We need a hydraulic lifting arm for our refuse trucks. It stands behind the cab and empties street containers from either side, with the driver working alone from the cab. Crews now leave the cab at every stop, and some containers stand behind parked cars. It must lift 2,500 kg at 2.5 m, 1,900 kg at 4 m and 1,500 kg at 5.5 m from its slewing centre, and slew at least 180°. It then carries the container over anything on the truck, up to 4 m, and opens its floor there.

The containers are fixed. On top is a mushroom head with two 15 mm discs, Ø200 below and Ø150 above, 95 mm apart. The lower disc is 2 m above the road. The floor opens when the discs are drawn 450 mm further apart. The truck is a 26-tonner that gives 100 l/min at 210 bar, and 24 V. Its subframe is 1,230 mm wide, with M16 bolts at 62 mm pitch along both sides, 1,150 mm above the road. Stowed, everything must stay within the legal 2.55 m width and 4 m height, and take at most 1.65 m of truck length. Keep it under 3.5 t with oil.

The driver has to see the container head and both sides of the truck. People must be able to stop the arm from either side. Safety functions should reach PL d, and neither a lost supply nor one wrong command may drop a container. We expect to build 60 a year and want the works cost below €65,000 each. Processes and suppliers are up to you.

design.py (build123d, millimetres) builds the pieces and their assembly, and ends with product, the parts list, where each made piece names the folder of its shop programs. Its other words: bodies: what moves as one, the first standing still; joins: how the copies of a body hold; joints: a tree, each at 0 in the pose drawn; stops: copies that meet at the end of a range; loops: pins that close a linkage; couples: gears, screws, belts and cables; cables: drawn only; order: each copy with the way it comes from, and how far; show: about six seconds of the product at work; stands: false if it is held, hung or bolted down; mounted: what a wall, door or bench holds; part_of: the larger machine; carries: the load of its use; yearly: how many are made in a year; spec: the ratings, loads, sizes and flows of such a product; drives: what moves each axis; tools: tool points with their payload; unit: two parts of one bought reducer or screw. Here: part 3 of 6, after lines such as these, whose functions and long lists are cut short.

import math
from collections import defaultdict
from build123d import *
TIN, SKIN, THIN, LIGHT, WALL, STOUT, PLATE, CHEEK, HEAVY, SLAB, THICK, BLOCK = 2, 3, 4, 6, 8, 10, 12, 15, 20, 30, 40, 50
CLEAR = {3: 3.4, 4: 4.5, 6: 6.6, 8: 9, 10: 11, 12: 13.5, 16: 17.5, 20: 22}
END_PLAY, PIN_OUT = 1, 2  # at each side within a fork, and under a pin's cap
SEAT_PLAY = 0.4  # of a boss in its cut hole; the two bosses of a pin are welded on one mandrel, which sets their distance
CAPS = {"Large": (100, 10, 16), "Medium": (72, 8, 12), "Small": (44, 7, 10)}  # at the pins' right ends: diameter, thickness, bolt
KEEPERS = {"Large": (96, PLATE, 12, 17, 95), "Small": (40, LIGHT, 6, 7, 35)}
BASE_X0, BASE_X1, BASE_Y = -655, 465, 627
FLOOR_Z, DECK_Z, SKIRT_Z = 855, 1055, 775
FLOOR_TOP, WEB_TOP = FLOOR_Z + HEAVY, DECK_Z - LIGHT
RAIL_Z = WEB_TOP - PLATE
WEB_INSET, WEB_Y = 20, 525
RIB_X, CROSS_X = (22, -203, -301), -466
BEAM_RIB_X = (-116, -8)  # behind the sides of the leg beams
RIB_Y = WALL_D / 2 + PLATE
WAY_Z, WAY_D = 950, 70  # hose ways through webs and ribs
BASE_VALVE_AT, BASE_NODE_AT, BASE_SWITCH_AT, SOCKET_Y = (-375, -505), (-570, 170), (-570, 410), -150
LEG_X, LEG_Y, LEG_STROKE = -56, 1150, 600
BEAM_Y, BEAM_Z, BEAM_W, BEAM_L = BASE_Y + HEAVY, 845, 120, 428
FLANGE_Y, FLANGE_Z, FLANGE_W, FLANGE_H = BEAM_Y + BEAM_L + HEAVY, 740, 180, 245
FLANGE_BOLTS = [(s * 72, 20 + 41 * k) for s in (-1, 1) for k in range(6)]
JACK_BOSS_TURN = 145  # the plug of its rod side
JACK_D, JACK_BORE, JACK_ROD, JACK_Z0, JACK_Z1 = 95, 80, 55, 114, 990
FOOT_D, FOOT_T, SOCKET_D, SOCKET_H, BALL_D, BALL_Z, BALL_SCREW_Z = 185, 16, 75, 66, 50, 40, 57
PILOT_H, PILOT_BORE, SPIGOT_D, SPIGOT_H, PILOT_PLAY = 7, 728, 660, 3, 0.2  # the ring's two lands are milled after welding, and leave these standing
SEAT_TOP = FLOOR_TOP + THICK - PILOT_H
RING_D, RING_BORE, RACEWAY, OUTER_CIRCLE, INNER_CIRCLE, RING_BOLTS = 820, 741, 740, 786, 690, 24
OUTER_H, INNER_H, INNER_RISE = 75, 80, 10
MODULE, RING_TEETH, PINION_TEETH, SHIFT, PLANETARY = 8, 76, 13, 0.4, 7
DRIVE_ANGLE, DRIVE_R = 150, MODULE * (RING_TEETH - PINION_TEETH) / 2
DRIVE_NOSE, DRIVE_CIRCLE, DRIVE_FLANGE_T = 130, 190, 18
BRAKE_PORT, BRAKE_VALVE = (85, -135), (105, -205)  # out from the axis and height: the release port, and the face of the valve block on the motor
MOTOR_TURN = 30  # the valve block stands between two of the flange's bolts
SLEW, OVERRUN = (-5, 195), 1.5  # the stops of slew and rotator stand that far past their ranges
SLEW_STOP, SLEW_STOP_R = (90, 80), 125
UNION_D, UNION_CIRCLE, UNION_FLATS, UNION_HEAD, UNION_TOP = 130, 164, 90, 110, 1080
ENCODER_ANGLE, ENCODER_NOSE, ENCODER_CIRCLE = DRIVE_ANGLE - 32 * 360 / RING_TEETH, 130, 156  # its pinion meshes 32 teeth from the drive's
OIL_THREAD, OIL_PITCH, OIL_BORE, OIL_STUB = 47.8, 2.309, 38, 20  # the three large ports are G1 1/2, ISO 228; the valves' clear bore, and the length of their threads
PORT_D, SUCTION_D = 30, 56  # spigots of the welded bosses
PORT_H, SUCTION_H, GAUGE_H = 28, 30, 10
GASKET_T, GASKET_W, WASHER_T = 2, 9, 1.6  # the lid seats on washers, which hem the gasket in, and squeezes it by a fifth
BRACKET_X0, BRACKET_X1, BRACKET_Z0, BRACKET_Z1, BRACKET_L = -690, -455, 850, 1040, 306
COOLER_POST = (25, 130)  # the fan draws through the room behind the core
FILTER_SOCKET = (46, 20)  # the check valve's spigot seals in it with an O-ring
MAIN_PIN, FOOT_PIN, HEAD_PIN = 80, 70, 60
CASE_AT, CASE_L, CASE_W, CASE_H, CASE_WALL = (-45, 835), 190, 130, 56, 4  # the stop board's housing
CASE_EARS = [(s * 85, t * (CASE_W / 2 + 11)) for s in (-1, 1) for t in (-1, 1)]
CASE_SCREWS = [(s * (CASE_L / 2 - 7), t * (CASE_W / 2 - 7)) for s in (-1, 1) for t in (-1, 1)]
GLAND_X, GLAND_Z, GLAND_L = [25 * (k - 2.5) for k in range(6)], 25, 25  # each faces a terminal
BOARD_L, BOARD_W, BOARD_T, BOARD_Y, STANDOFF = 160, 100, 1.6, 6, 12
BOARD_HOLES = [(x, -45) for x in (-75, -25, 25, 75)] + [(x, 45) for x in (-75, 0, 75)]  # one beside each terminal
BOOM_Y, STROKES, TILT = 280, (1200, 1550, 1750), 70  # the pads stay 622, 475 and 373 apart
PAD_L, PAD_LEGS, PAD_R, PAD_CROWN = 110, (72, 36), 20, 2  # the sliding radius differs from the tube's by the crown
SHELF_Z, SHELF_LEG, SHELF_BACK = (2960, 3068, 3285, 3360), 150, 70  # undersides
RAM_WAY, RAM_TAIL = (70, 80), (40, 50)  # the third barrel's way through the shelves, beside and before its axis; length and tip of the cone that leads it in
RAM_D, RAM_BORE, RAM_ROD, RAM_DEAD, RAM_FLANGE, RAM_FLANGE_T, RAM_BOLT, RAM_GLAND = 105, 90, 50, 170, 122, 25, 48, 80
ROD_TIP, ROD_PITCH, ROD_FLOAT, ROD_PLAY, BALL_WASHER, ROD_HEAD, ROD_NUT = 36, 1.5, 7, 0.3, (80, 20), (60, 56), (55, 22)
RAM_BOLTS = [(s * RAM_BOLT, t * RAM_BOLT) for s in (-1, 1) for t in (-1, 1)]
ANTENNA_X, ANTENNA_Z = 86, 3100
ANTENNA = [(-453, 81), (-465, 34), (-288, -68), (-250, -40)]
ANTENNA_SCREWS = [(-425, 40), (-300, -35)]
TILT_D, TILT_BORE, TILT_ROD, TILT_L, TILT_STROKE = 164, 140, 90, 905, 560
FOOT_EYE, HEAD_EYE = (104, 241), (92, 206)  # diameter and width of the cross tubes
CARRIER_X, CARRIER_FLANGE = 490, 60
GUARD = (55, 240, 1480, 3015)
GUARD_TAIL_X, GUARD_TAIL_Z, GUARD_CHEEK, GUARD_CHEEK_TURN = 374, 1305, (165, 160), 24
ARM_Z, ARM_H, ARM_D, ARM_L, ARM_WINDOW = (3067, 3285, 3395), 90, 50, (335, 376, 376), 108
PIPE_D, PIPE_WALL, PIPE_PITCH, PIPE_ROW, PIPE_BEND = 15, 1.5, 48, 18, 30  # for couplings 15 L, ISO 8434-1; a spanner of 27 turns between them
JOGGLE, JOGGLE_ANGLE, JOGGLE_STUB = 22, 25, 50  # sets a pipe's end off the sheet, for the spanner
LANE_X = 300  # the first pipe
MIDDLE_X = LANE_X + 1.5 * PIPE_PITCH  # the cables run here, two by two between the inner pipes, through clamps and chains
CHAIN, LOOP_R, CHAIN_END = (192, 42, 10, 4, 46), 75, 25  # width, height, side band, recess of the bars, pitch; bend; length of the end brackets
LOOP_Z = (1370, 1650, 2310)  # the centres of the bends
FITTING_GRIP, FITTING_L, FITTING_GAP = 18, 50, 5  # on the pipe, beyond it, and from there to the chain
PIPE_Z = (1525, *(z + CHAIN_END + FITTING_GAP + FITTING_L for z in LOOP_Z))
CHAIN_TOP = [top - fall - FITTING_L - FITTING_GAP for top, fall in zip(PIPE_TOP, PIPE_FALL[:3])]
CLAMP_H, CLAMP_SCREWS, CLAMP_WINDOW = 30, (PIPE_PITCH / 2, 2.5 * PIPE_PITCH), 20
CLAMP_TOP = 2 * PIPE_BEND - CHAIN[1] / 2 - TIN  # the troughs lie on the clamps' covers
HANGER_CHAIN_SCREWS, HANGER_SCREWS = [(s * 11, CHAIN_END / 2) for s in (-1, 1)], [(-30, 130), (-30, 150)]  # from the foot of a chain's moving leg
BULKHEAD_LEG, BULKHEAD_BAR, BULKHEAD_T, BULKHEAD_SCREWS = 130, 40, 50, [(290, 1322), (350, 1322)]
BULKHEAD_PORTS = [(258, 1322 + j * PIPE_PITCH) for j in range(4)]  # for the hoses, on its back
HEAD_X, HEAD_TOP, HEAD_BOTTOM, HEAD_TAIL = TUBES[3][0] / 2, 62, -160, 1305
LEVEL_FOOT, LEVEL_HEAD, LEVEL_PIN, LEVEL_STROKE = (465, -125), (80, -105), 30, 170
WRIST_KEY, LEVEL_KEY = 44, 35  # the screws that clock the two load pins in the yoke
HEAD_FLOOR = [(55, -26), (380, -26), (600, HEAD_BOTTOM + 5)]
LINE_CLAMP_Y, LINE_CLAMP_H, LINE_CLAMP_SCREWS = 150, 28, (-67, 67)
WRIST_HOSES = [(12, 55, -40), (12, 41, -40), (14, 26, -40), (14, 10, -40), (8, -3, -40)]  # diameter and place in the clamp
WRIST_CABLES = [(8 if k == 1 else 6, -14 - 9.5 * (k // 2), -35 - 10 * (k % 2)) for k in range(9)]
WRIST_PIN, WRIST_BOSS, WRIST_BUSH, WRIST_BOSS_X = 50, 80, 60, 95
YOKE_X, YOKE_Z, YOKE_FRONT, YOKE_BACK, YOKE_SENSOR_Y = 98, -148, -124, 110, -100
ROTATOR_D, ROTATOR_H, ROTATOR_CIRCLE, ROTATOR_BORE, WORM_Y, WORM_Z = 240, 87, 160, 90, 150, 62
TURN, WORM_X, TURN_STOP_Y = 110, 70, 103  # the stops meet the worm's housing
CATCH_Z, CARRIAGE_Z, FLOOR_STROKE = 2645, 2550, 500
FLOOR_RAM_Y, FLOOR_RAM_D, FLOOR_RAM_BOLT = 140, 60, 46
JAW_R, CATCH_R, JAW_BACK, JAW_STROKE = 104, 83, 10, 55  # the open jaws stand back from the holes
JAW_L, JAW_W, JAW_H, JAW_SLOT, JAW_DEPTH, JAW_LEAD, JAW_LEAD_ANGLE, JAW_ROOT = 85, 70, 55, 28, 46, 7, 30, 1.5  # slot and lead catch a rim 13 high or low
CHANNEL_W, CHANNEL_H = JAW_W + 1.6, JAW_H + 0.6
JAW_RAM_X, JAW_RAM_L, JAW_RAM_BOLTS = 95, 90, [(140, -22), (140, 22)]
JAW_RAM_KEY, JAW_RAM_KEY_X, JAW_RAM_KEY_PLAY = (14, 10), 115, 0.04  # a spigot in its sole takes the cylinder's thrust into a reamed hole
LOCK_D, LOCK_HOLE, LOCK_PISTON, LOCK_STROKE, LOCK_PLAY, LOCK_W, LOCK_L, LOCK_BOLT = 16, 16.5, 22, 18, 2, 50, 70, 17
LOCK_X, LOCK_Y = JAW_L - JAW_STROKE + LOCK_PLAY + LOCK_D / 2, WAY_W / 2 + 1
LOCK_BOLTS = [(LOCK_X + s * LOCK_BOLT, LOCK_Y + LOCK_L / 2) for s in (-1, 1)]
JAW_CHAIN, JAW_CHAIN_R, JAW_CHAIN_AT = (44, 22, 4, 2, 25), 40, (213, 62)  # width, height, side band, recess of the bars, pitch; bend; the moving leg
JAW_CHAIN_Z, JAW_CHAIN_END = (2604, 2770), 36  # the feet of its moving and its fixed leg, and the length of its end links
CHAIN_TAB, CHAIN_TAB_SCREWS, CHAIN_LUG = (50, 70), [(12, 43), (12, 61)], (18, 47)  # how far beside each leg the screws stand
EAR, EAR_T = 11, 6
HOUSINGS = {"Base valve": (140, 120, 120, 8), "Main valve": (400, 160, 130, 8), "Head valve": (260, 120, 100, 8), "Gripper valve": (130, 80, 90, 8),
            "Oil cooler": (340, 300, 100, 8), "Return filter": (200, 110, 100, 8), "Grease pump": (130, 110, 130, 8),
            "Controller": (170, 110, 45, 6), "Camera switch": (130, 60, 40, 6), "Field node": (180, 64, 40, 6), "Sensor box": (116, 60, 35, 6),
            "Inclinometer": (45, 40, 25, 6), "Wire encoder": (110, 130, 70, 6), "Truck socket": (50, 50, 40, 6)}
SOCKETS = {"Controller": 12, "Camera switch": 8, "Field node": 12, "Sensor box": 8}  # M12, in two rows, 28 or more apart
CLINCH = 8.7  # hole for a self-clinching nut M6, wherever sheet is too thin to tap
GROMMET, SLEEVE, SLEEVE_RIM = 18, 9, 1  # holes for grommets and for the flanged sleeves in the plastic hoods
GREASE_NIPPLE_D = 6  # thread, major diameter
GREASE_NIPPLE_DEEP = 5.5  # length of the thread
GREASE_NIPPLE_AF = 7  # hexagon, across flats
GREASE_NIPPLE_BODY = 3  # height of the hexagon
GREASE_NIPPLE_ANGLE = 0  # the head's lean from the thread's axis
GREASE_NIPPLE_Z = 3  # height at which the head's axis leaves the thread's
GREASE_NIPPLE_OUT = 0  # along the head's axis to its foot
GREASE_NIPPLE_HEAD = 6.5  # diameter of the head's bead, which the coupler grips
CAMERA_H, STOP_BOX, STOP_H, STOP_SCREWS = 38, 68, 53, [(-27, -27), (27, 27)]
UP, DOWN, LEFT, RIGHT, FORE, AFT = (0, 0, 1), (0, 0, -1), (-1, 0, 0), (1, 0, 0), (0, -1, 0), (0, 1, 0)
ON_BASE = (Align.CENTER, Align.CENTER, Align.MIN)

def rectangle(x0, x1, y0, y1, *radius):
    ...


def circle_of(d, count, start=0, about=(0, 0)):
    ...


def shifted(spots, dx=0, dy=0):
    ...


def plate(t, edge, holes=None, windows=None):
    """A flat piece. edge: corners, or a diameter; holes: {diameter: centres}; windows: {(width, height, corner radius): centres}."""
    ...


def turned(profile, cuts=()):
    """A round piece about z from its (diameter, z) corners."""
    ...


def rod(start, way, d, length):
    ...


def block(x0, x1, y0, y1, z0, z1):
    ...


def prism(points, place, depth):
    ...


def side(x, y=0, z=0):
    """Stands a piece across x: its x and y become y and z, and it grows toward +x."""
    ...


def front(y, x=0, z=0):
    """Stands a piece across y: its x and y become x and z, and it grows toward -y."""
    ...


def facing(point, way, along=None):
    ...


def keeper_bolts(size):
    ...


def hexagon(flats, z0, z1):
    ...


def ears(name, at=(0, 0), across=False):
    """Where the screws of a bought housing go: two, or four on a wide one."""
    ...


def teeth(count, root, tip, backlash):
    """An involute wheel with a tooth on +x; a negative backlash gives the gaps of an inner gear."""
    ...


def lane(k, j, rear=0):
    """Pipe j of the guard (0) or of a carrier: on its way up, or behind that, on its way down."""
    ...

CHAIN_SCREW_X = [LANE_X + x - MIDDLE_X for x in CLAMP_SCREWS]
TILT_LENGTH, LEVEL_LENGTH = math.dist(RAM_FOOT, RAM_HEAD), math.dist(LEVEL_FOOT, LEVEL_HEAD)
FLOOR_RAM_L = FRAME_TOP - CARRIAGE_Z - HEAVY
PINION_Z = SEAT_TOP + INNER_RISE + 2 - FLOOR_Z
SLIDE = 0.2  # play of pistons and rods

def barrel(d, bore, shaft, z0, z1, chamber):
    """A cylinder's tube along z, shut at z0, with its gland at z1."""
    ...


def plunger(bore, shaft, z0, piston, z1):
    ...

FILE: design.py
def make_grease_nipple_nipple():
    lean = math.radians(GREASE_NIPPLE_ANGLE)
    along = (math.sin(lean), 0, math.cos(lean))
    with BuildPart() as nipple:
        Cylinder(GREASE_NIPPLE_D / 2, GREASE_NIPPLE_DEEP, align=(Align.CENTER, Align.CENTER, Align.MAX))
        chamfer(nipple.edges().group_by(Axis.Z)[0], 0.6)
        with BuildSketch():
            RegularPolygon(GREASE_NIPPLE_AF / 2, 6, major_radius=False, rotation=30)  # a flat faces +x
        extrude(amount=GREASE_NIPPLE_BODY)
        with BuildSketch(Plane(origin=(0, 0, GREASE_NIPPLE_Z), x_dir=(along[2], 0, -along[0]), z_dir=(0, -1, 0))):  # half the head
            f = GREASE_NIPPLE_OUT
            Polygon((0, 0), (3, 0), (3, f), (2.45, f + 1.4), (2.45, f + 2.8), (GREASE_NIPPLE_HEAD / 2, f + 3.8), (GREASE_NIPPLE_HEAD / 2, f + 4.9), (1.6, f + 7.5), (0, f + 7.5), align=None)
        revolve(axis=Axis((0, 0, GREASE_NIPPLE_Z), along))
        with Locations(Plane(origin=(0, 0, GREASE_NIPPLE_Z), x_dir=(along[2], 0, -along[0]), z_dir=along).offset(GREASE_NIPPLE_OUT + 7.5)):
            Cylinder(1, 1, mode=Mode.SUBTRACT)
            with Locations((0, 0, -0.9)):
                Sphere(0.9)  # the ball that closes it
        with Locations((0, 0, -GREASE_NIPPLE_DEEP)):
            Cylinder(1.25, GREASE_NIPPLE_DEEP + GREASE_NIPPLE_Z, align=(Align.CENTER, Align.CENTER, Align.MIN), mode=Mode.SUBTRACT)
    return nipple.part


def make_grease_nipple():  # DIN 71412 A, M6
    return make_grease_nipple_nipple()


def with_eye(body, z, eye, pin_d, nipple, more=()):
    """Adds a cross tube with its bushes, along x, and their grease nipple, which points to -y or +y."""
    greaser = make_grease_nipple().moved(facing((-eye[1] / 3, nipple * (eye[0] / 2 - 1), z), (0, nipple, 0)))
    with BuildPart() as piece:
        add([body, rod((-eye[1] / 2, 0, z), RIGHT, *eye), greaser, *more])
        add(rod((-eye[1], 0, z), RIGHT, pin_d + SLIDE, 2 * eye[1]), mode=Mode.SUBTRACT)
    return piece.part


def make_tilt_barrel():
    ports = [rod((0, 0, z), (1, -0.7, 0), 38, TILT_D / 2 + 12) - rod((0, 0, 0), UP, TILT_BORE + 2, TILT_L) for z in (125, TILT_L - 85)]
    valve = block(-45, 45, TILT_D / 2 - 10, TILT_D / 2 + 35, 330, 440)  # counterbalance valve
    sensors = [rod((x, TILT_D / 2 + 18, 440), UP, 22, 55) for x in (-25, 25)]  # pressure on both sides of the piston
    return with_eye(barrel(TILT_D, TILT_BORE, TILT_ROD, 42, TILT_L, (140, 140 + 70 + TILT_STROKE)), 0, FOOT_EYE, FOOT_PIN, 1, [*ports, valve, *sensors])


def make_tilt_rod():
    return with_eye(plunger(TILT_BORE, TILT_ROD, 130 + TILT_STROKE, 70, TILT_LENGTH - 20), TILT_LENGTH, HEAD_EYE, HEAD_PIN, 1)


def make_level_barrel():
    return with_eye(barrel(75, 63, 35, 18, 335, (45, 45 + 50 + LEVEL_STROKE)), 0, (52, 2 * (HEAD_X - END_PLAY) - 1), LEVEL_PIN, -1)


def make_level_rod():
    return with_eye(plunger(63, 35, 53, 50, LEVEL_LENGTH - 10), LEVEL_LENGTH, (48, 2 * (YOKE_X - END_PLAY) - 1), LEVEL_PIN, -1)


def rod_end(k):
    """From cylinder k's seat: its rod's shoulder, and where the head or nut sits."""
    shoulder = SHELF_Z[k + 1] - SHELF_Z[k] - BALL_WASHER[1]
    return shoulder, shoulder + BLOCK + 2 * BALL_WASHER[1] + ROD_PLAY


def extension_barrel(k):
    end, flange = -STROKES[k] - RAM_DEAD, RAM_FLANGE / 2
    with BuildPart() as tube:
        add(barrel(RAM_D, RAM_BORE, RAM_ROD, end, -2, (end + 25, end + 95 + STROKES[k])))
        if k == 2:
            add(turned([(0, end - RAM_TAIL[0]), (RAM_TAIL[1], end - RAM_TAIL[0]), (RAM_D - 4, end), (0, end)]))
        add(plate(RAM_FLANGE_T, rectangle(-flange, flange, -flange, flange, 6), {RAM_ROD + SLIDE: [(0, 0)], CLEAR[16]: RAM_BOLTS}).moved(Pos(0, 0, -RAM_FLANGE_T)))
        add(plate(THICK, RAM_GLAND, {RAM_ROD + SLIDE: [(0, 0)]}))
        add(block(-32, 32, RAM_BORE / 2 + 2, 100, -115, -RAM_FLANGE_T))  # its valves
    return tube.part


def extension_rod(k):
    shoulder, seat = rod_end(k)
    with BuildPart() as ram:
        add(plunger(RAM_BORE, RAM_ROD, 25 - STROKES[k] - RAM_DEAD, 70, shoulder))
        add(rod((0, 0, shoulder), UP, ROD_TIP, seat - shoulder + ROD_NUT[1]))
    return ram.part


def make_first_extension_barrel():
    return extension_barrel(0)


def make_first_extension_rod():
    return extension_rod(0)


def make_second_extension_barrel():
    return extension_barrel(1)


def make_second_extension_rod():
    return extension_rod(1)


def make_third_extension_barrel():
    return extension_barrel(2)


def make_third_extension_rod():
    return extension_rod(2)


def make_ball_washer():
    return turned([(ROD_TIP + 1, 0), (BALL_WASHER[0], 0), (BALL_WASHER[0], BALL_WASHER[1]), (ROD_TIP + 1, BALL_WASHER[1])])


def make_rod_head():
    with BuildPart() as cap_nut:
        add(hexagon(ROD_HEAD[0], 0, ROD_HEAD[1]))
        add(rod((0, 0, 0), UP, ROD_TIP, ROD_NUT[1]), mode=Mode.SUBTRACT)
    return cap_nut.part


def make_rod_nut():
    with BuildPart() as nut:
        add(hexagon(ROD_NUT[0], 0, ROD_NUT[1]))
        add(rod((0, 0, 0), UP, ROD_TIP, ROD_NUT[1]), mode=Mode.SUBTRACT)
    return nut.part


def make_jack_barrel():
    """Stands on its head: z runs down from the top of the leg."""
    length, back = JACK_Z1 - JACK_Z0, LEG_Y - FLANGE_Y
    flange = front(back, 0, JACK_Z1 - FLANGE_Z) * Rot(0, 0, 180)
    with BuildPart() as tube:
        add(barrel(JACK_D, JACK_BORE, JACK_ROD, 0, length, (25, 85 + LEG_STROKE)))
        add(plate(CHEEK, rectangle(-FLANGE_W / 2, FLANGE_W / 2, 0, FLANGE_H, 8), {CLEAR[12]: FLANGE_BOLTS}).moved(flange))
        for (_, low), (_, high) in zip(FLANGE_BOLTS[:4], FLANGE_BOLTS[1:]):
            z = JACK_Z1 - FLANGE_Z - (low + high) / 2 - 4
            add(prism([(-85, back - 10), (85, back - 10), (85, 25), (46, -8), (-46, -8), (-85, 25)], Pos(0, 0, z), WALL) - rod((0, 0, 0), UP, JACK_D - 4, length))
        add(rod((JACK_D / 2 - 3, 0, length - 80), RIGHT, 22, 12).rotate(Axis.Z, JACK_BOSS_TURN))
    return tube.part


def make_jack_rod():
    with BuildPart() as ram:
        add(plunger(JACK_BORE, JACK_ROD, 25, 60, JACK_Z1 - 90))
        add(rod((0, 0, JACK_Z1 - 90), UP, 30, 40))
        with Locations((0, 0, JACK_Z1 - BALL_Z)):
            Sphere(BALL_D / 2)
    return ram.part


def ram_flange():
    return plate(CHEEK, rectangle(-58, 58, -FLOOR_RAM_D / 2 - 1, FLOOR_RAM_D / 2 + 1, 8), {CLEAR[12]: [(s * FLOOR_RAM_BOLT, 0) for s in (-1, 1)]})


def make_floor_barrel():
    with BuildPart() as tube:
        add([barrel(FLOOR_RAM_D, 50, 30, 5, FLOOR_RAM_L - 35, (25, 65 + FLOOR_STROKE)), ram_flange()])
        add(block(-24, 24, 26, 62, 40, 110))  # counterbalance valve
    return tube.part


def make_floor_rod():
    with BuildPart() as ram:
        add([plunger(50, 30, 25, 40, FLOOR_RAM_L - 5), ram_flange().moved(Pos(0, 0, FLOOR_RAM_L - CHEEK))])
    return ram.part


def make_jaw_barrel():
    end, axis = JAW_RAM_X + JAW_RAM_L, JAW_H / 2
    with BuildPart() as body:
        add(plate(JAW_H, rectangle(JAW_RAM_X, end, -31, 31, 4), {CLEAR[8]: JAW_RAM_BOLTS}))
        add(rod((JAW_RAM_KEY_X, 0, 0), DOWN, JAW_RAM_KEY[0] - JAW_RAM_KEY_PLAY, JAW_RAM_KEY[1]))
        add([rod((end - 12, 0, axis), LEFT, 25, 15 + JAW_STROKE), rod((end - 12, 0, axis), LEFT, 16 + SLIDE, JAW_RAM_L)], mode=Mode.SUBTRACT)
    return body.part


def make_jaw_rod():
    start = (JAW_RAM_X + JAW_RAM_L - 12, 0, JAW_H / 2)
    with BuildPart() as ram:
        add([rod(start, LEFT, 25 - SLIDE, 15), rod(start, LEFT, 16, start[0] - JAW_L), rod(start, LEFT, 10, start[0] - JAW_L + 14)])
    return ram.part


LOCK_PISTON_AT = (LOCK_X, LOCK_Y + LOCK_STROKE + 24, JAW_H / 2)  # its back, with the bolt drawn


def make_lock_barrel():
    with BuildPart() as body:
        add(plate(JAW_H, rectangle(LOCK_X - LOCK_W / 2, LOCK_X + LOCK_W / 2, LOCK_Y, LOCK_Y + LOCK_L, 4), {CLEAR[8]: LOCK_BOLTS}))
        add([rod(LOCK_PISTON_AT, FORE, LOCK_PISTON, 10 + LOCK_STROKE), rod(LOCK_PISTON_AT, FORE, LOCK_D + SLIDE, LOCK_L)], mode=Mode.SUBTRACT)
    return body.part


def make_lock_rod():
    return plunger(LOCK_PISTON, LOCK_D, 0, 10, LOCK_PISTON_AT[1] - CHANNEL_W / 2 - 1).moved(facing(LOCK_PISTON_AT, FORE))


def energy_chain(size, radius, legs, end_link):
    """It bends about x through the origin, and its legs rise along z at y = -radius and y = radius. Two side bands, with a pair of bars in each link."""
    (width, height, band, recess, pitch), turns = size, math.ceil(math.pi * radius / size[4])
    straight = lambda shift: [Pos(s * radius, z + shift) for s, leg in zip((-1, 1), legs) for z in range(0, round(leg - end_link - shift), pitch)]
    bent = lambda shift: [Rot(0, 0, -180 * (k + shift) / turns) * Pos(radius, 0) for k in range(turns)]
    with BuildPart() as chain:
        with BuildSketch(Plane.YZ) as flank:
            Circle(radius + height / 2)
            Circle(radius - height / 2, mode=Mode.SUBTRACT)
            split(bisect_by=Plane.XZ)
            for s, leg in zip((-1, 1), legs):
                with Locations((s * radius, leg / 2)):
                    Rectangle(height, leg)
        extrude(amount=width / 2, both=True)
        extrude(flank.sketch, amount=width / 2 - band, both=True, mode=Mode.SUBTRACT)
        with BuildSketch(Plane.YZ):
            with Locations(*straight(pitch / 2), *bent(0.5)):
                with GridLocations(height - 2 * recess - band / 2, 0, 2, 1):
                    Rectangle(band / 2, pitch / 2)
        extrude(amount=width / 2 - band, both=True)
        for s in (-1, 1):  # the seams between the links
            with BuildSketch(Plane.YZ.offset(s * width / 2)):
                with Locations(*straight(0), *bent(1)[:-1]):
                    Rectangle(height + 2, 1.5)
            extrude(amount=-s * band / 4, mode=Mode.SUBTRACT)
    return chain.part


HANGER_X = CARRIER_X - THIN - LIGHT


def boom_chain(k):
    """From the centre of its bend. The fixed end's bracket lies on the trough's floor."""
    (width, height, band, recess, _), leg = CHAIN, CHAIN_TOP[k] - LOOP_Z[k]
    sole = LOOP_R + height / 2
    with BuildPart() as chain:
        add(energy_chain(CHAIN, LOOP_R, (leg,), CHAIN_END + band))
        add(block(-width / 2, width / 2, -sole, recess - sole, leg - CHAIN_END, leg))
        add([rod((x, -sole, leg - CHAIN_END / 2), AFT, CLEAR[6], recess) for x in CHAIN_SCREW_X], mode=Mode.SUBTRACT)
    return chain.part


def make_chain_end():
    """The bracket at a chain's moving end; it reaches across to the hanger."""
    (width, height, band, recess, _), out = CHAIN, HANGER_X - MIDDLE_X
    sole = LOOP_R + height / 2
    with BuildPart() as bracket:
        add(block(-width / 2, out, sole - height, sole, END_PLAY, CHAIN_END))
        add(block(band - width / 2, width / 2 - band, sole - height, sole - recess, 0, CHAIN_END), mode=Mode.SUBTRACT)
        add([rod((out, LOOP_R + y, z), LEFT, 6, 14) for y, z in HANGER_CHAIN_SCREWS], mode=Mode.SUBTRACT)
    return bracket.part


def make_first_chain():
    return boom_chain(0)


def make_second_chain():
    return boom_chain(1)


def make_third_chain():
    return boom_chain(2)


JAW_CHAIN_TOP = JAW_CHAIN_Z[1] + JAW_CHAIN_END + FLOOR_STROKE / 2  # the centre of its bend
JAW_CHAIN_SCREWS = [(s * JAW_CHAIN_R + out, foot + JAW_CHAIN_END - CHAIN_TAB[1] + z - JAW_CHAIN_TOP) for s, out, foot in zip((1, -1), CHAIN_LUG, JAW_CHAIN_Z) for _, z in CHAIN_TAB_SCREWS]


def jaw_chain(mode, gap):
    """From the centre of its bend; its legs hang along z, the moving one toward +x. Each end link has a lug for two screws."""
    (width, height, *_), legs = JAW_CHAIN, [JAW_CHAIN_TOP - z for z in JAW_CHAIN_Z]
    with BuildPart() as chain:
        add(energy_chain(JAW_CHAIN, JAW_CHAIN_R, legs[::-1], 0).moved(facing((0, 0, 0), DOWN, AFT)))
        add([block(s * JAW_CHAIN_R + height / 2, s * JAW_CHAIN_R + out + 8, width / 2 - WALL, width / 2, -leg, JAW_CHAIN_END - leg) for s, out, leg in zip((1, -1), CHAIN_LUG, legs)])
        add([rod((x, width / 2, z), FORE, 6, WALL) for x, z in JAW_CHAIN_SCREWS], mode=Mode.SUBTRACT)
        add(block(JAW_CHAIN_R / 2, 3 * JAW_CHAIN_R, -width, width, -legs[0], -gap), mode=mode)  # parts the moving leg from the rest
    return chain.part


def make_jaw_chain():
    return jaw_chain(Mode.SUBTRACT, 0)


def make_jaw_chain_leg():
    return jaw_chain(Mode.INTERSECT, END_PLAY)

def make_outer_ring():
    bore, race = RING_BORE, RACEWAY + 20 + SLIDE
    return turned([(bore, 0), (RING_D, 0), (RING_D, OUTER_H), (bore, OUTER_H), (bore, 52.1), (race, 52.1), (race, 31.9), (bore, 31.9)],
                  [rod((x, y, 0), UP, CLEAR[16], OUTER_H) for x, y in circle_of(OUTER_CIRCLE, RING_BOLTS)])


def make_toothed_ring():
    top, pitch = INNER_RISE + INNER_H, MODULE * RING_TEETH / 2
    with BuildPart() as ring:
        add(turned([(0, INNER_RISE), (RACEWAY, INNER_RISE), (RACEWAY, 32), (RACEWAY + 20, 32), (RACEWAY + 20, 52), (RACEWAY, 52), (RACEWAY, top), (SPIGOT_D, top),
                    (SPIGOT_D, top - SPIGOT_H - 1), (0, top - SPIGOT_H - 1)]))
        add([rod((x, y, 0), UP, CLEAR[16], top) for x, y in circle_of(INNER_CIRCLE, RING_BOLTS)], mode=Mode.SUBTRACT)
        extrude(teeth(RING_TEETH, pitch - 0.45 * MODULE, pitch + (1.25 + SHIFT) * MODULE, -0.3), amount=top, dir=UP, mode=Mode.SUBTRACT)
    return ring.part


def make_slew_gearbox():
    return turned([(70.2, 55), (DRIVE_NOSE - 2, 55), (DRIVE_NOSE, 54), (DRIVE_NOSE, 0), (DRIVE_CIRCLE + 30, 0), (DRIVE_CIRCLE + 30, -DRIVE_FLANGE_T), (160, -DRIVE_FLANGE_T),
                   (160, -110), (25.2, -110), (25.2, -90.1), (130.2, -90.1), (130.2, -29.9), (70.2, -29.9)],
                  [rod((x, y, 0), DOWN, CLEAR[12], DRIVE_FLANGE_T) for x, y in circle_of(DRIVE_CIRCLE, 6, 30)])


def pinion_teeth():
    pitch = MODULE * PINION_TEETH / 2
    return teeth(PINION_TEETH, pitch - (1.25 - SHIFT) * MODULE, pitch + (1 + SHIFT) * MODULE, 0.3).moved(Pos(0, 0, PINION_Z))


def make_slew_pinion():
    with BuildPart() as pinion:
        add(turned([(0, PINION_Z), (70, PINION_Z), (70, -30), (130, -30), (130, -90), (25.2, -90), (25.2, -50), (0, -50)]))
        extrude(pinion_teeth(), amount=INNER_H - 8, dir=UP)
    return pinion.part


def make_slew_brake():  # SAE A pilot toward the motor; release port G1/4
    with BuildPart() as brake:
        add(turned([(25.2, -110), (150, -110), (150, -160), (82.55, -160), (82.55, -154), (25.2, -154)]))
        add(rod((BRAKE_PORT[0], 0, BRAKE_PORT[1]), LEFT, 24, 15))
    return brake.part


def make_slew_motor():
    with BuildPart() as motor:
        add(turned([(0, -290), (96, -290), (100, -286), (100, -160), (82.5, -160), (82.5, -154), (25.2, -154), (25.2, -214.9), (64.2, -214.9), (64.2, -260.1), (0, -260.1)]))
        with Locations(Rot(0, 0, MOTOR_TURN)):  # its ports, and the brake valve on them
            add([block(-30, 30, 40, 62, -240, -175), block(-32, 32, 62, BRAKE_VALVE[0], -243, -170)])
    return motor.part


def make_slew_rotor():
    return turned([(0, -50.1), (25, -50.1), (25, -215), (64, -215), (64, -260), (0, -260)])


def make_union_body():
    """z runs up from the floor plate's underside."""
    return turned([(0, -PLATE), (UNION_CIRCLE + 26, -PLATE), (UNION_CIRCLE + 26, 0), (UNION_D, 0), (UNION_D, 130), (80 + SLIDE, 130), (80 + SLIDE, 60.1), (100 + SLIDE, 60.1),
                   (100 + SLIDE, 29.9), (0, 29.9)], [rod((x, y, 0), DOWN, CLEAR[10], PLATE) for x, y in circle_of(UNION_CIRCLE, 4, 45)])


def make_union_spindle():
    top = UNION_TOP - FLOOR_Z
    return turned([(0, 30), (100, 30), (100, 60), (80, 60), (80, 131), (UNION_HEAD, 131), (UNION_HEAD, top - 3), (UNION_HEAD - 6, top), (0, top)],
                  [block(UNION_FLATS / 2, UNION_HEAD, -UNION_HEAD, UNION_HEAD, 135, top).moved(Rot(0, 0, turn)) for turn in (0, 180)])


def make_rotator_housing():
    """z runs up from the output's face."""
    axis = WORM_Z
    with BuildPart() as housing:
        add(turned([(0, 12), (ROTATOR_D - 6, 12), (ROTATOR_D, 15), (ROTATOR_D, 68), (ROTATOR_D - 16, 72), (ROTATOR_D - 16, ROTATOR_H), (0, ROTATOR_H)]))
        add([rod((-135, WORM_Y, axis), RIGHT, 68, 235), block(-WORM_X, WORM_X, 80, WORM_Y, 30, 80)])  # the worm
        add([rod((100, WORM_Y, axis), RIGHT, 78, 80), rod((180, WORM_Y, axis), RIGHT, 86, 55), block(105, 195, WORM_Y - 28, WORM_Y + 28, axis + 25, axis + 72)])  # motor and valve
        add(rod((-175, WORM_Y, axis), RIGHT, 50, 40))  # encoder
        add(turned([(0, 12), (196.2, 12), (196.2, 29.9), (212.2, 29.9), (212.2, 50.1), (196.2, 50.1), (196.2, 62.1), (ROTATOR_BORE, 62.1), (ROTATOR_BORE, ROTATOR_H), (0, ROTATOR_H)]), mode=Mode.SUBTRACT)
        add([rod((x, y, ROTATOR_H), DOWN, 12, 22) for x, y in circle_of(ROTATOR_CIRCLE, 6)], mode=Mode.SUBTRACT)
    return housing.part


def make_rotator_output():
    return turned([(ROTATOR_BORE, 0), (196, 0), (196, 30), (212, 30), (212, 50), (196, 50), (196, 62), (ROTATOR_BORE, 62)],
                  [rod((x, y, 0), UP, 12, 22) for x, y in circle_of(ROTATOR_CIRCLE, 6)])


def load_pin(d, key, bolt):
    end = YOKE_X + CHEEK
    with BuildPart() as shaft:
        add(turned([(0, -end - 30), (20, -end - 30), (20, -end - 10), (d + 20, -end - 10), (d + 20, -end), (d, -end), (d, end + PIN_OUT - 1), (d - 2, end + PIN_OUT),
                    (bolt, end + PIN_OUT), (bolt, end - 25), (0, end - 25)]))
        add(plate(10, rectangle(-key - 10, -20, -10, 10, 6), {CLEAR[6]: [(-key, 0)]}).moved(Pos(0, 0, -end - 10)))
    return shaft.part


def make_load_pin():
    return load_pin(WRIST_PIN, WRIST_KEY, CAPS["Medium"][2])


def make_level_load_pin():
    return load_pin(LEVEL_PIN, LEVEL_KEY, CAPS["Small"][2])


def make_line_clamp():
    roof = HEAD_FLOOR[0][1]
    with BuildPart() as clamp:
        add(block(1 - HEAD_X, HEAD_X - 1, -CLAMP_H / 2, CLAMP_H / 2, roof - LINE_CLAMP_H, roof))
        add([rod((x, -CLAMP_H, z), AFT, d, 2 * CLAMP_H) for d, x, z in WRIST_HOSES + WRIST_CABLES], mode=Mode.SUBTRACT)
        add([rod((x, 0, roof), DOWN, CLEAR[6], LINE_CLAMP_H) for x in LINE_CLAMP_SCREWS], mode=Mode.SUBTRACT)
    return clamp.part


def make_hose_bushing():  # the lines to the gripper slide over its round lip
    bore, lip = ROTATOR_BORE - 12, 4
    with BuildPart() as bushing:
        add(turned([(bore, 1 - HEAVY), (ROTATOR_BORE - 2, 1 - HEAVY), (ROTATOR_BORE, 3 - HEAVY), (ROTATOR_BORE, 0), (ROTATOR_BORE + 10, 0), (ROTATOR_BORE + 10, lip), (bore, lip)]))
        fillet(bushing.edges().filter_by(GeomType.CIRCLE).group_by(SortBy.RADIUS)[0], lip)
    return bushing.part


def sockets(name):
    (length, width, *_), count = HOUSINGS[name], SOCKETS[name]
    return [(length * ((k // 2 * 2 + 1) / count - 0.5), width * (k % 2 - 0.5) / 2) for k in range(count)]


def housing(name, sections=0, fan=0, bowl=0):
    """A bought unit on its foot plate, with what tells it apart: valve sections with their coils, M12 sockets, a fan or a bowl."""
    length, width, height, thread = HOUSINGS[name]
    body = height - (35 if sections else height / 2 if bowl else 12)
    with BuildPart() as unit:
        add(plate(EAR_T, rectangle(-length / 2 - 2 * EAR, length / 2 + 2 * EAR, -width / 2, width / 2, 5), {CLEAR[thread]: ears(name)}))
        with BuildSketch():
            RectangleRounded(length, width, 4)
        extrude(amount=body)
        if sections:
            with GridLocations(length / sections, width / 2, sections, 2):
                Cylinder(min(17, 0.42 * length / sections), height, align=ON_BASE)
        else:
            with Locations(*(sockets(name) if name in SOCKETS else [(0, 0)])):
                Cylinder((fan or bowl or 14) / 2, height, align=ON_BASE)
    return unit.part


def make_base_valve():
    return housing("Base valve", sections=4)


def make_main_valve():
    return housing("Main valve", sections=6)


def make_head_valve():
    return housing("Head valve", sections=4)


def make_gripper_valve():
    return housing("Gripper valve", sections=4)


def make_oil_cooler():
    return housing("Oil cooler", fan=260)


def make_return_filter():
    with BuildPart() as unit:
        add(housing("Return filter", bowl=100))
        add(rod((0, 0, 0), UP, *FILTER_SOCKET), mode=Mode.SUBTRACT)
    return unit.part


def make_check_valve():
    """z runs out from the port's face, to the filter."""
    gap, (socket, deep) = PLATE + COOLER_POST[1] - SUCTION_H, FILTER_SOCKET
    with BuildPart() as valve:
        add(turned([(0, -OIL_STUB), (OIL_THREAD, -OIL_STUB), (OIL_THREAD, 0), (socket - SLIDE, 0), (socket - SLIDE, gap + deep - 4), (socket - 3, gap + deep - 2), (0, gap + deep - 2)]))
        add(hexagon(60, 0, gap - 12))
        add(rod((0, 0, -OIL_STUB), UP, OIL_BORE, 2 * gap), mode=Mode.SUBTRACT)
    return valve.part


def make_suction_valve():
    """z runs out from the port's face, to the tail for the pump's hose of 42. Its lever lies open."""
    with BuildPart() as valve:
        add(turned([(0, -OIL_STUB), (OIL_THREAD, -OIL_STUB), (OIL_THREAD, 0), (52, 0), (52, 14), (68, 22), (68, 54), (52, 62), (42, 62), (42, 98), (45, 100), (42, 108), (0, 108)]))
        add([hexagon(55, 0, 14), rod((0, 0, 38), RIGHT, 18, 52), block(50, 54, -10, 10, 28, 108)])
        add(rod((0, 0, -OIL_STUB), UP, OIL_BORE, 130), mode=Mode.SUBTRACT)
    return valve.part


def make_grease_pump():
    return housing("Grease pump", bowl=100)


def make_controller():
    return housing("Controller")


def make_camera_switch():
    return housing("Camera switch")


def make_field_node():
    return housing("Field node")


def make_sensor_box():
    return housing("Sensor box")


def make_slew_encoder():
    """z runs up from the floor plate's underside."""
    return turned([(0, -70), (78, -70), (78, -EAR_T), (ENCODER_CIRCLE + 18, -EAR_T), (ENCODER_CIRCLE + 18, 0), (ENCODER_NOSE, 0), (ENCODER_NOSE, EAR_T), (50, EAR_T), (50, PINION_Z - 2),
                   (20 + SLIDE, PINION_Z - 2), (20 + SLIDE, -9.9), (40 + SLIDE, -9.9), (40 + SLIDE, -30.1), (0, -30.1)],
                  [rod((x, y, 0), DOWN, CLEAR[6], EAR_T) for x, y in circle_of(ENCODER_CIRCLE, 4, 45)])


def make_encoder_pinion():
    with BuildPart() as pinion:
        add(turned([(0, PINION_Z), (20, PINION_Z), (20, -10), (40, -10), (40, -30), (0, -30)]))
        extrude(pinion_teeth(), amount=HEAVY, dir=UP)
    return pinion.part


def make_inclinometer():
    return housing("Inclinometer")


def make_wire_encoder():
    return housing("Wire encoder", fan=90)


def make_truck_socket():
    return housing("Truck socket", fan=42)


def sight(width, lens):
    """A camera or laser that looks along +x, on one screw."""
    with BuildPart() as unit:
        add(plate(CAMERA_H, rectangle(-18, 22, -width / 2, width / 2, 4), {CLEAR[6]: [(0, 0)]}))
        add(rod((22, 0, CAMERA_H / 2), RIGHT, lens, 8))
    return unit.part


def make_camera():
    return sight(40, 28)


def make_laser():
    return sight(28, 18)


def make_tag_antenna():
    with BuildPart() as antenna:
        add(prism(ANTENNA, Pos(0, 0, 0), 2 * ANTENNA_X))
        add([rod((x, y, ANTENNA_X + s * ANTENNA_X), (0, 0, -s), 6, 12) for x, y in ANTENNA_SCREWS for s in (-1, 1)], mode=Mode.SUBTRACT)
    return antenna.part


def make_satellite_aerial():
    return turned([(0, -7), (6, -7), (6, 0), (14, 0), (14, 10), (8, 14), (8, 35), (14, 42), (14, 70), (10, 74), (0, 74)])


def make_stop_station():
    with BuildPart() as station:
        add(plate(STOP_H, rectangle(-STOP_BOX / 2, STOP_BOX / 2, -STOP_BOX / 2, STOP_BOX / 2, 5), {CLEAR[4]: STOP_SCREWS}))
        Cylinder(15, STOP_H + 11, align=ON_BASE)
    return station.part


def make_stop_button():
    return turned([(0, STOP_H + 11), (18, STOP_H + 11), (18, STOP_H + 20), (40, STOP_H + 20), (40, STOP_H + 31), (28, STOP_H + 39), (0, STOP_H + 39)])


def clamp_half(hole, height):
    """It parts at y = 0, through the pipes, the first of which stands on the origin, and through the cables' window."""
    middle, half = MIDDLE_X - LANE_X, CLAMP_WINDOW / 2
    with BuildPart() as clamp:
        add(block(-14, 3 * PIPE_PITCH + 14, 0.25, height, -CLAMP_H / 2, CLAMP_H / 2))
        add([rod((k * PIPE_PITCH, 0, -CLAMP_H), UP, PIPE_D, 2 * CLAMP_H) for k in range(4)], mode=Mode.SUBTRACT)
        add(prism(rectangle(middle - half, middle + half, -half, half, 3), Pos(0, 0, -CLAMP_H), 2 * CLAMP_H), mode=Mode.SUBTRACT)
        add([rod((x, 0, 0), AFT, hole, height) for x in CLAMP_SCREWS], mode=Mode.SUBTRACT)
    return clamp.part


def make_pipe_clamp():
    return clamp_half(CLEAR[6], PIPE_ROW - THIN)


def make_clamp_cover():
    return clamp_half(6, CLAMP_TOP)


def make_hose_fitting():
    """Cutting ring, two nuts, union and ferrule; the pipe comes down z and ends at z = 0."""
    with BuildPart() as fitting:
        add([hexagon(27, 2, FITTING_GRIP), hexagon(24, -8, -1), hexagon(27, -27, -11)])
        add(turned([(0, 2), (22, 2), (22, -29), (24, -29), (24, -FITTING_L), (0, -FITTING_L)]))
        add([rod((0, 0, 0), UP, PIPE_D, FITTING_GRIP), rod((0, 0, 0), DOWN, PIPE_D - 2 * PIPE_WALL, FITTING_L)], mode=Mode.SUBTRACT)
    return fitting.part


def make_bulkhead():
    """x and z are the crane's; y runs back from the guard. The pipes' nuts stand on its bar, the hoses' nuts on the back of its leg."""
    left, right, top, row = GUARD[1], lane(0, 3)[0] + 14, PIPE_Z[0], PIPE_ROW - THIN + JOGGLE
    edge = [(left, GUARD_TAIL_Z), (left + BULKHEAD_LEG, GUARD_TAIL_Z), (left + BULKHEAD_LEG, top - BULKHEAD_BAR), (right, top - BULKHEAD_BAR), (right, top), (left, top)]
    with BuildPart() as manifold:
        add(prism(edge, front(BULKHEAD_T), BULKHEAD_T))
        for k in range(3):  # test couplings
            add(turned([(0, 0), (30, 0), (30, -30), (22, -30), (22, -42), (26, -42), (26, -66), (0, -66)]).moved(Pos(left + 26 + 42 * k, 20, GUARD_TAIL_Z)))
        add([hexagon(27, 0, FITTING_GRIP).moved(facing((lane(0, j)[0], row, top), UP, AFT)) for j in range(4)])
        add([hexagon(27, 0, FITTING_GRIP).moved(facing((x, BULKHEAD_T, z), AFT, UP)) for x, z in BULKHEAD_PORTS])
        add([rod((lane(0, j)[0], row, top), UP, PIPE_D, FITTING_GRIP) for j in range(4)], mode=Mode.SUBTRACT)
        add([rod((x, 0, z), AFT, 6, 16) for x, z in BULKHEAD_SCREWS], mode=Mode.SUBTRACT)
    return manifold.part


def make_stop_case():
    x, y = CASE_L / 2, CASE_W / 2
    with BuildPart() as case:
        add(plate(EAR_T, rectangle(-x, x, -y - 2 * EAR, y + 2 * EAR, 6), {CLEAR[6]: CASE_EARS}))
        add(plate(CASE_H, rectangle(-x, x, -y, y, 6), windows={(CASE_L - 2 * CASE_WALL, CASE_W - 2 * CASE_WALL, 2): [(0, 0)]}))
        add([rod((*spot, 0), UP, 12, CASE_H) for spot in CASE_SCREWS])
        add([turned([(0, 0), (22, 0), (22, 6), (19, 6), (19, GLAND_L - 4), (14, GLAND_L), (0, GLAND_L)]).moved(facing((at_x, -y, GLAND_Z), FORE)) for at_x in GLAND_X])
        add([rod((at_x, CASE_WALL - y, GLAND_Z), FORE, 10, CASE_WALL + GLAND_L) for at_x in GLAND_X], mode=Mode.SUBTRACT)
        add([rod((*spot, CASE_H), DOWN, 4, 14) for spot in CASE_SCREWS] + [rod((*spot, EAR_T), DOWN, 3, EAR_T - 1) for spot in shifted(BOARD_HOLES, 0, BOARD_Y)], mode=Mode.SUBTRACT)
    return case.part


def make_stop_case_lid():
    return plate(LIGHT, rectangle(-CASE_L / 2, CASE_L / 2, -CASE_W / 2, CASE_W / 2, 6), {CLEAR[4]: CASE_SCREWS})


def plug(thread, length, head, height, key=0):
    with BuildPart() as piece:
        add(turned([(0, -length), (thread, -length), (thread, 0), (head, 0), (head, height - 1), (head - 2, height), (0, height)]))
        if key:
            with BuildSketch(Plane.XY.offset(height)):
                RegularPolygon(key / 2, 6, major_radius=False)
            extrude(amount=-0.75 * key, mode=Mode.SUBTRACT)
    return piece.part


def make_port_plug():
    return plug(20, 14, 25, 4, 10)


def make_spare_plug():
    with BuildPart() as piece:
        Cylinder(OIL_THREAD / 2, OIL_STUB, align=ON_BASE)
        add(hexagon(24, 0.4 * OIL_STUB, OIL_STUB), mode=Mode.SUBTRACT)
    return piece.part


def make_gauge_plug():
    return plug(10, 8, 14, 3, 5)


def make_breather():
    return plug(20, 14, 44, 14)


def make_lid_washer():
    return plate(WASHER_T, 12, {6.4: [(0, 0)]})


def make_clinch_nut():
    return turned([(6, -0.9), (CLINCH, -0.9), (CLINCH, 0), (11, 0), (11, 4), (6, 4)])


def make_dip_plug():
    return turned([(0, -9), (PORT_D + 3, -9), (PORT_D + 3, -LIGHT), (PORT_D + SEAT_PLAY, -LIGHT), (PORT_D + SEAT_PLAY, 0), (44, 0), (40, 3), (0, 3)])


def make_hood_sleeve():
    return turned([(CLEAR[6], 0), (SLEEVE - 1, 0), (SLEEVE - 0.4, 0.5), (SLEEVE - 0.4, THIN), (15, THIN), (15, THIN + SLEEVE_RIM), (CLEAR[6], THIN + SLEEVE_RIM)])


def make_grommet():
    return turned([(9, 2), (GROMMET + 4, 2), (GROMMET + 6, 0), (GROMMET + 0.2, 0), (GROMMET + 0.2, 1 - WALL), (GROMMET - 2, -WALL), (9, -WALL)])


def make_standoff():
    with BuildPart() as standoff:
        with BuildSketch():
            RegularPolygon(5.5 / 2, 6, major_radius=False)
        extrude(amount=STANDOFF)
        add(rod((0, 0, 0), DOWN, 3, 4))
        add(rod((0, 0, STANDOFF), DOWN, 3, 7), mode=Mode.SUBTRACT)
    return standoff.part


# ---- screws: standard, thread and length
SCREWS = {"Ring bolt": ("ISO4762", 16, 100), "Drive bolt": ("ISO4762", 12, 35), "Jack bolt": ("ISO4762", 12, 30), "Foot screw": ("ISO4026", 8, 16),
          "Deck screw": ("ISO7380", 8, 16), "Bracket bolt": ("ISO4762", 12, 25), "Tank bolt": ("ISO4762", 12, 20), "Lid screw": ("ISO4762", 6, 16),
          "Box bolt": ("ISO4762", 10, 20), "Cover screw": ("ISO7380", 8, 12), "Hood screw": ("ISO7380", 6, 12), "Bell screw": ("ISO7380", 6, 12),
          "Large keeper bolt": ("ISO4017", 12, 25), "Small keeper bolt": ("ISO4762", 6, 16),
          "Large pin bolt": ("ISO4017", 16, 35), "Medium pin bolt": ("ISO4017", 12, 30), "Small pin bolt": ("ISO4017", 10, 25),
          "Cylinder bolt": ("ISO4762", 16, 55), "Clamp screw": ("ISO7380", 6, 16), "Pipe screw": ("ISO7380", 6, 35), "Hanger screw": ("ISO7380", 6, 10), "Toe screw": ("ISO7380", 6, 30),
          "Case screw": ("ISO4762", 4, 16), "Rotator bolt": ("ISO4762", 12, 40),
          "Floor cylinder bolt": ("ISO4762", 12, 30), "Guide rod bolt": ("ISO4762", 12, 40), "Jaw guide bolt": ("ISO4017", 10, 80),
          "Jaw cylinder bolt": ("ISO4762", 8, 70), "Valve screw": ("ISO4762", 8, 16), "Module screw": ("ISO4762", 6, 12), "Camera screw": ("ISO4762", 6, 45),
          "Union bolt": ("ISO4762", 10, 25), "Key screw": ("ISO4762", 6, 20), "Stop screw": ("ISO4762", 4, 60), "Board screw": ("ISO4762", 3, 6)}
CAP_HEAD = {3: (5.5, 2.5), 4: (7, 3), 6: (10, 5), 8: (13, 6), 10: (16, 8), 12: (18, 10), 16: (24, 14)}  # diameter, key
BUTTON_HEAD = {6: (10.5, 3.3, 4), 8: (14, 4.4, 5)}  # diameter, height, key
HEX_HEAD = {10: (16, 6.4), 12: (18, 7.5), 16: (24, 10)}  # across flats, height


def screw(name):
    standard, d, length = SCREWS[name]
    shank = [(0, -length), (d - 1, -length), (d, 0.5 - length), (d, 0)]
    if standard == "ISO4762":
        (head, key), top = CAP_HEAD[d], d
        profile = [(head, 0), (head, 0.9 * d), (head - 0.2 * d, d)]
    elif standard == "ISO7380":
        head, top, key = BUTTON_HEAD[d]
        profile = [(head, 0), (head, 0.15 * top), (0.8 * head, 0.65 * top), (0.48 * head, top)]
    else:
        profile, top, key = [], 0, d / 2 * (standard == "ISO4026")
    with BuildPart() as piece:
        add(turned([*shank, *profile, (0, top)]))
        with BuildSketch(Plane.XY.offset(top)):
            RegularPolygon((key or HEX_HEAD[d][0]) / 2, 6, major_radius=False)
        if key:
            extrude(amount=-0.55 * (top or d), mode=Mode.SUBTRACT)
        else:
            extrude(amount=HEX_HEAD[d][1])
    return piece.part


# ================================================================ where each copy goes, and in what order
AT, BODIES, JOINS = defaultdict(list), defaultdict(list), []
HERE, OVER, ROUND, ACROSS = Location(), Rot(180, 0, 0), Rot(0, 0, 180), Rot(0, 0, 90)
TRAVEL = {"Main pin": 450, "Foot pin": 350, "Head pin": 320, "Mouth pad": PAD_L + 10, "Pad shim": PAD_L + 10, "Grease nipple": 20, "Ball washer": 70, "Rod head": 40, "Rod nut": 40, "Hose fitting": 30,
          "Clinch nut": 20, "Camera pad": 30, "Lid washer": 20, "Grommet": 30, "Hood sleeve": 30, "Box panel": 1050, "Tank baffle": 1200, "Camera": 60, "Laser": 60,
          "Lug boss": 30, "Tank top": 50, "Turret wall": 400, "Beam top": 450, "Beam bottom": 450, "Slew gearbox": 200, "Jaw": 30, "Standoff": 10,
          "Tank bolt": 200, "Arm plate": ARM_L[0] + 10, "Long arm plate": ARM_L[1] + 10}


def numbers(vector):
    return [round(v, 4) + 0.0 for v in vector]


def full_name(piece):
    """The crane rides on a truck: all screws but those of the board and its housing go in with thread lock."""
    return f"{piece}, thread lock" if piece in SCREWS and piece not in ("Board screw", "Case screw") else piece


class Bench:
    """A group that is built by itself: it notes the place, body and joins of each copy, and the steps."""

    def __init__(self, name, body, frame=HERE):
        self.name, self.body, self.frame, self.steps, self.copies = name, body, frame, [], []

    def way(self, way, place=HERE):
        return numbers((self.frame * place * Pos(*way)).position - (self.frame * place).position)

    def add(self, piece, place=HERE, body=None):
        AT[piece].append(self.frame * place)
        copy = f"{full_name(piece)}-{len(AT[piece])}"
        BODIES[body or self.body].append(copy)
        self.copies.append(copy)
        return copy

    def step(self, copies, way, **words):
        piece, last = copies[0].rsplit("-", 1)[0].split(",")[0], self.steps[-1] if self.steps else {}
        move = {} if "path" in words or "in_place" in words else {"from": way, "travel": TRAVEL.get(piece, SCREWS[piece][2] + 5 if piece in SCREWS else 300)}
        if piece in SCREWS and not words and last.get("from") == way and last["put"][0].startswith(piece):
            last["put"] += copies
        else:
            self.steps.append({"put": copies, **move, **words} if self.steps else {"put": copies})

    def put(self, piece, place=HERE, way=None, body=None, words=None, **joins):
        """One copy. It comes along its own z, or from way; joins: weld, press, crimp, clamp or snap, each with its partners."""
        copy = self.add(piece, place, body)
        self.step([copy], self.way(way) if way else self.way(UP, place), **words or {})
        JOINS.extend([copy, other, kind] for kind, others in joins.items() for other in ([others] if isinstance(others, str) else others))
        return copy

    def unit(self, parts, place, way=None, **words):
        """The parts of one bought unit, each with its body."""
        self.step([self.add(piece, place, body) for piece, body in parts.items()], self.way(way) if way else self.way(UP, place), **words)

    def screws(self, piece, place, spots, body=None):
        for spot in spots:
            self.put(piece, place * Pos(*spot), body=body)

    def mount(self, piece, place, way=None, **words):
        """A bought housing on the screws in its ears."""
        self.put(piece, place, way, words=words)
        self.screws({8: "Valve screw", 6: "Module screw"}[HOUSINGS[piece][3]], place * Pos(0, 0, EAR_T), ears(piece))

    def sight(self, piece, place, way=None, **words):
        self.put(piece, place, way)
        self.put("Camera screw", place * Pos(0, 0, CAMERA_H), words=words)

    def pin(self, piece, at, width, cap_size, keeper_size, tail, body):
        """A pin along x, with its keeper, whose tail points that way, and its cap."""
        self.put(piece, facing((0, *at), RIGHT, tail), body=body)
        (_, t, _, _, reach), place = KEEPERS[keeper_size], facing((-width / 2, *at), LEFT, tail)
        self.put(f"{keeper_size} keeper", place, body=body, words={"travel": 60})
        self.screws(f"{keeper_size} keeper bolt", place * Pos(0, 0, t), [*keeper_bolts(keeper_size), (reach, 0)], body)
        self.cap(facing((width / 2 + PIN_OUT, *at), RIGHT), cap_size, body)

    def cap(self, place, size, body, piece=None):
        self.put(piece or f"{size} cap", place, body=body)
        self.put(f"{size} pin bolt", place * Pos(0, 0, CAPS[size][1]), body=body)

    def take(self, group, way=None, travel=300, **words):
        move = {"from": self.way(way), "travel": travel} if way else {}
        self.steps += [{"group": group.name, "steps": group.steps}, {"put": [f"@{group.name}"], **move, **words}]
        self.copies += group.copies


# ---- base weldment
crane = Bench("crane", "base")
floor = crane.put("Floor plate", Pos(0, 0, FLOOR_Z))
crane.put("Ring seat", Pos(0, 0, FLOOR_TOP), weld=floor)
slew_stop = lambda z, shift=0: front(SLEW_STOP_R + SLAB, (shift - 0.5) * SLEW_STOP[0], z)  # the three butt end to end, so each takes the torque edgewise
for s, end in zip((-1, 1), SLEW):
    crane.put("Slew stop", Rot(0, 0, end + s * OVERRUN) * slew_stop(FLOOR_TOP, -s), UP, weld=floor)
skirts = [crane.put("Skirt", front(y, 0, SKIRT_Z), way, weld=floor) for y, way in ((PLATE - BASE_Y, FORE), (BASE_Y, AFT))]
cross_web = crane.put("Cross web", side(CROSS_X, 0, FLOOR_TOP), UP, weld=floor)
ring_wall = crane.put("Ring wall", Pos(0, 0, FLOOR_TOP), weld=floor)
RIBS = list(zip(("Long rib", "Base rib", "End rib", "Base rib", "Base rib"), (*BEAM_RIB_X, *RIB_X)))
ribs = [[crane.put(piece, Pos(x + PLATE / 2, 0, FLOOR_TOP) * turn * side(-PLATE / 2, RIB_Y), UP, weld=[floor, skirt, *[ring_wall] * (x >= BEAM_RIB_X[0])]) for piece, x in RIBS]
        for turn, skirt in zip((ROUND, HERE), skirts)]
webs = [crane.put("Front web", Pos(0, 0, FLOOR_TOP), weld=[floor, ribs[0][2], ribs[1][2]]), crane.put("Rear web", Pos(0, 0, FLOOR_TOP), weld=[floor, cross_web])]
top_plate = crane.put("Top plate", Pos(0, 0, RAIL_Z), weld=[ring_wall, webs[0], cross_web, *ribs[0], *ribs[1]])
rails = [crane.put("Deck rail", place, UP, weld=[*webs, cross_web, top_plate, *under]) for place, under in zip((Pos(0, -WEB_Y, WEB_TOP) * OVER, Pos(0, WEB_Y, RAIL_Z)), ribs)]
crane.put("Tank pad", front(-BASE_Y, 0, BRACKET_Z0), weld=[skirts[0], rails[0], cross_web])
LEGS = {"near": Pos(LEG_X, 0, 0) * ROUND, "far": Pos(LEG_X, 0, 0)}
for k, (leg, y, out) in enumerate(zip(LEGS.values(), (-BASE_Y, BEAM_Y), (FORE, AFT))):
    root = crane.put("Beam root", front(y, 0, SKIRT_Z), out, weld=[skirts[k], rails[k], *ribs[k][:4]])
    sides = [crane.put("Beam side", leg * side(x, BEAM_Y, BEAM_Z), out, weld=root) for x in (-BEAM_W / 2, BEAM_W / 2 - PLATE)]
    for piece in ("Beam top", "Beam bottom"):
        crane.put(piece, leg * side(PLATE - BEAM_W / 2, BEAM_Y, BEAM_Z), out, weld=[root, *sides])
    crane.put("Beam flange", leg * front(FLANGE_Y, 0, FLANGE_Z), out, weld=sides)

# ---- what the base holds
crane.put("Base valve", Pos(*BASE_VALVE_AT, FLOOR_TOP) * ACROSS, FORE)
for spot, path in zip(ears("Base valve", BASE_VALVE_AT, True), ([[0, 0, 25], [0, -200, 0]], [[0, 0, 300]])):
    crane.put("Valve screw", Pos(*spot, FLOOR_TOP + EAR_T), words={"path": path})
crane.mount("Field node", Pos(*BASE_NODE_AT, FLOOR_TOP) * ACROSS)
crane.mount("Camera switch", Pos(*BASE_SWITCH_AT, FLOOR_TOP) * ACROSS)
crane.mount("Truck socket", facing((BASE_X0 + WEB_INSET, SOCKET_Y, WAY_Z), LEFT, AFT))
crane.unit({"Outer ring": "base", "Toothed ring": "turret"}, Pos(0, 0, SEAT_TOP) * Rot(0, 0, DRIVE_ANGLE))
crane.screws("Ring bolt", Pos(0, 0, SEAT_TOP + OUTER_H), circle_of(OUTER_CIRCLE, RING_BOLTS))
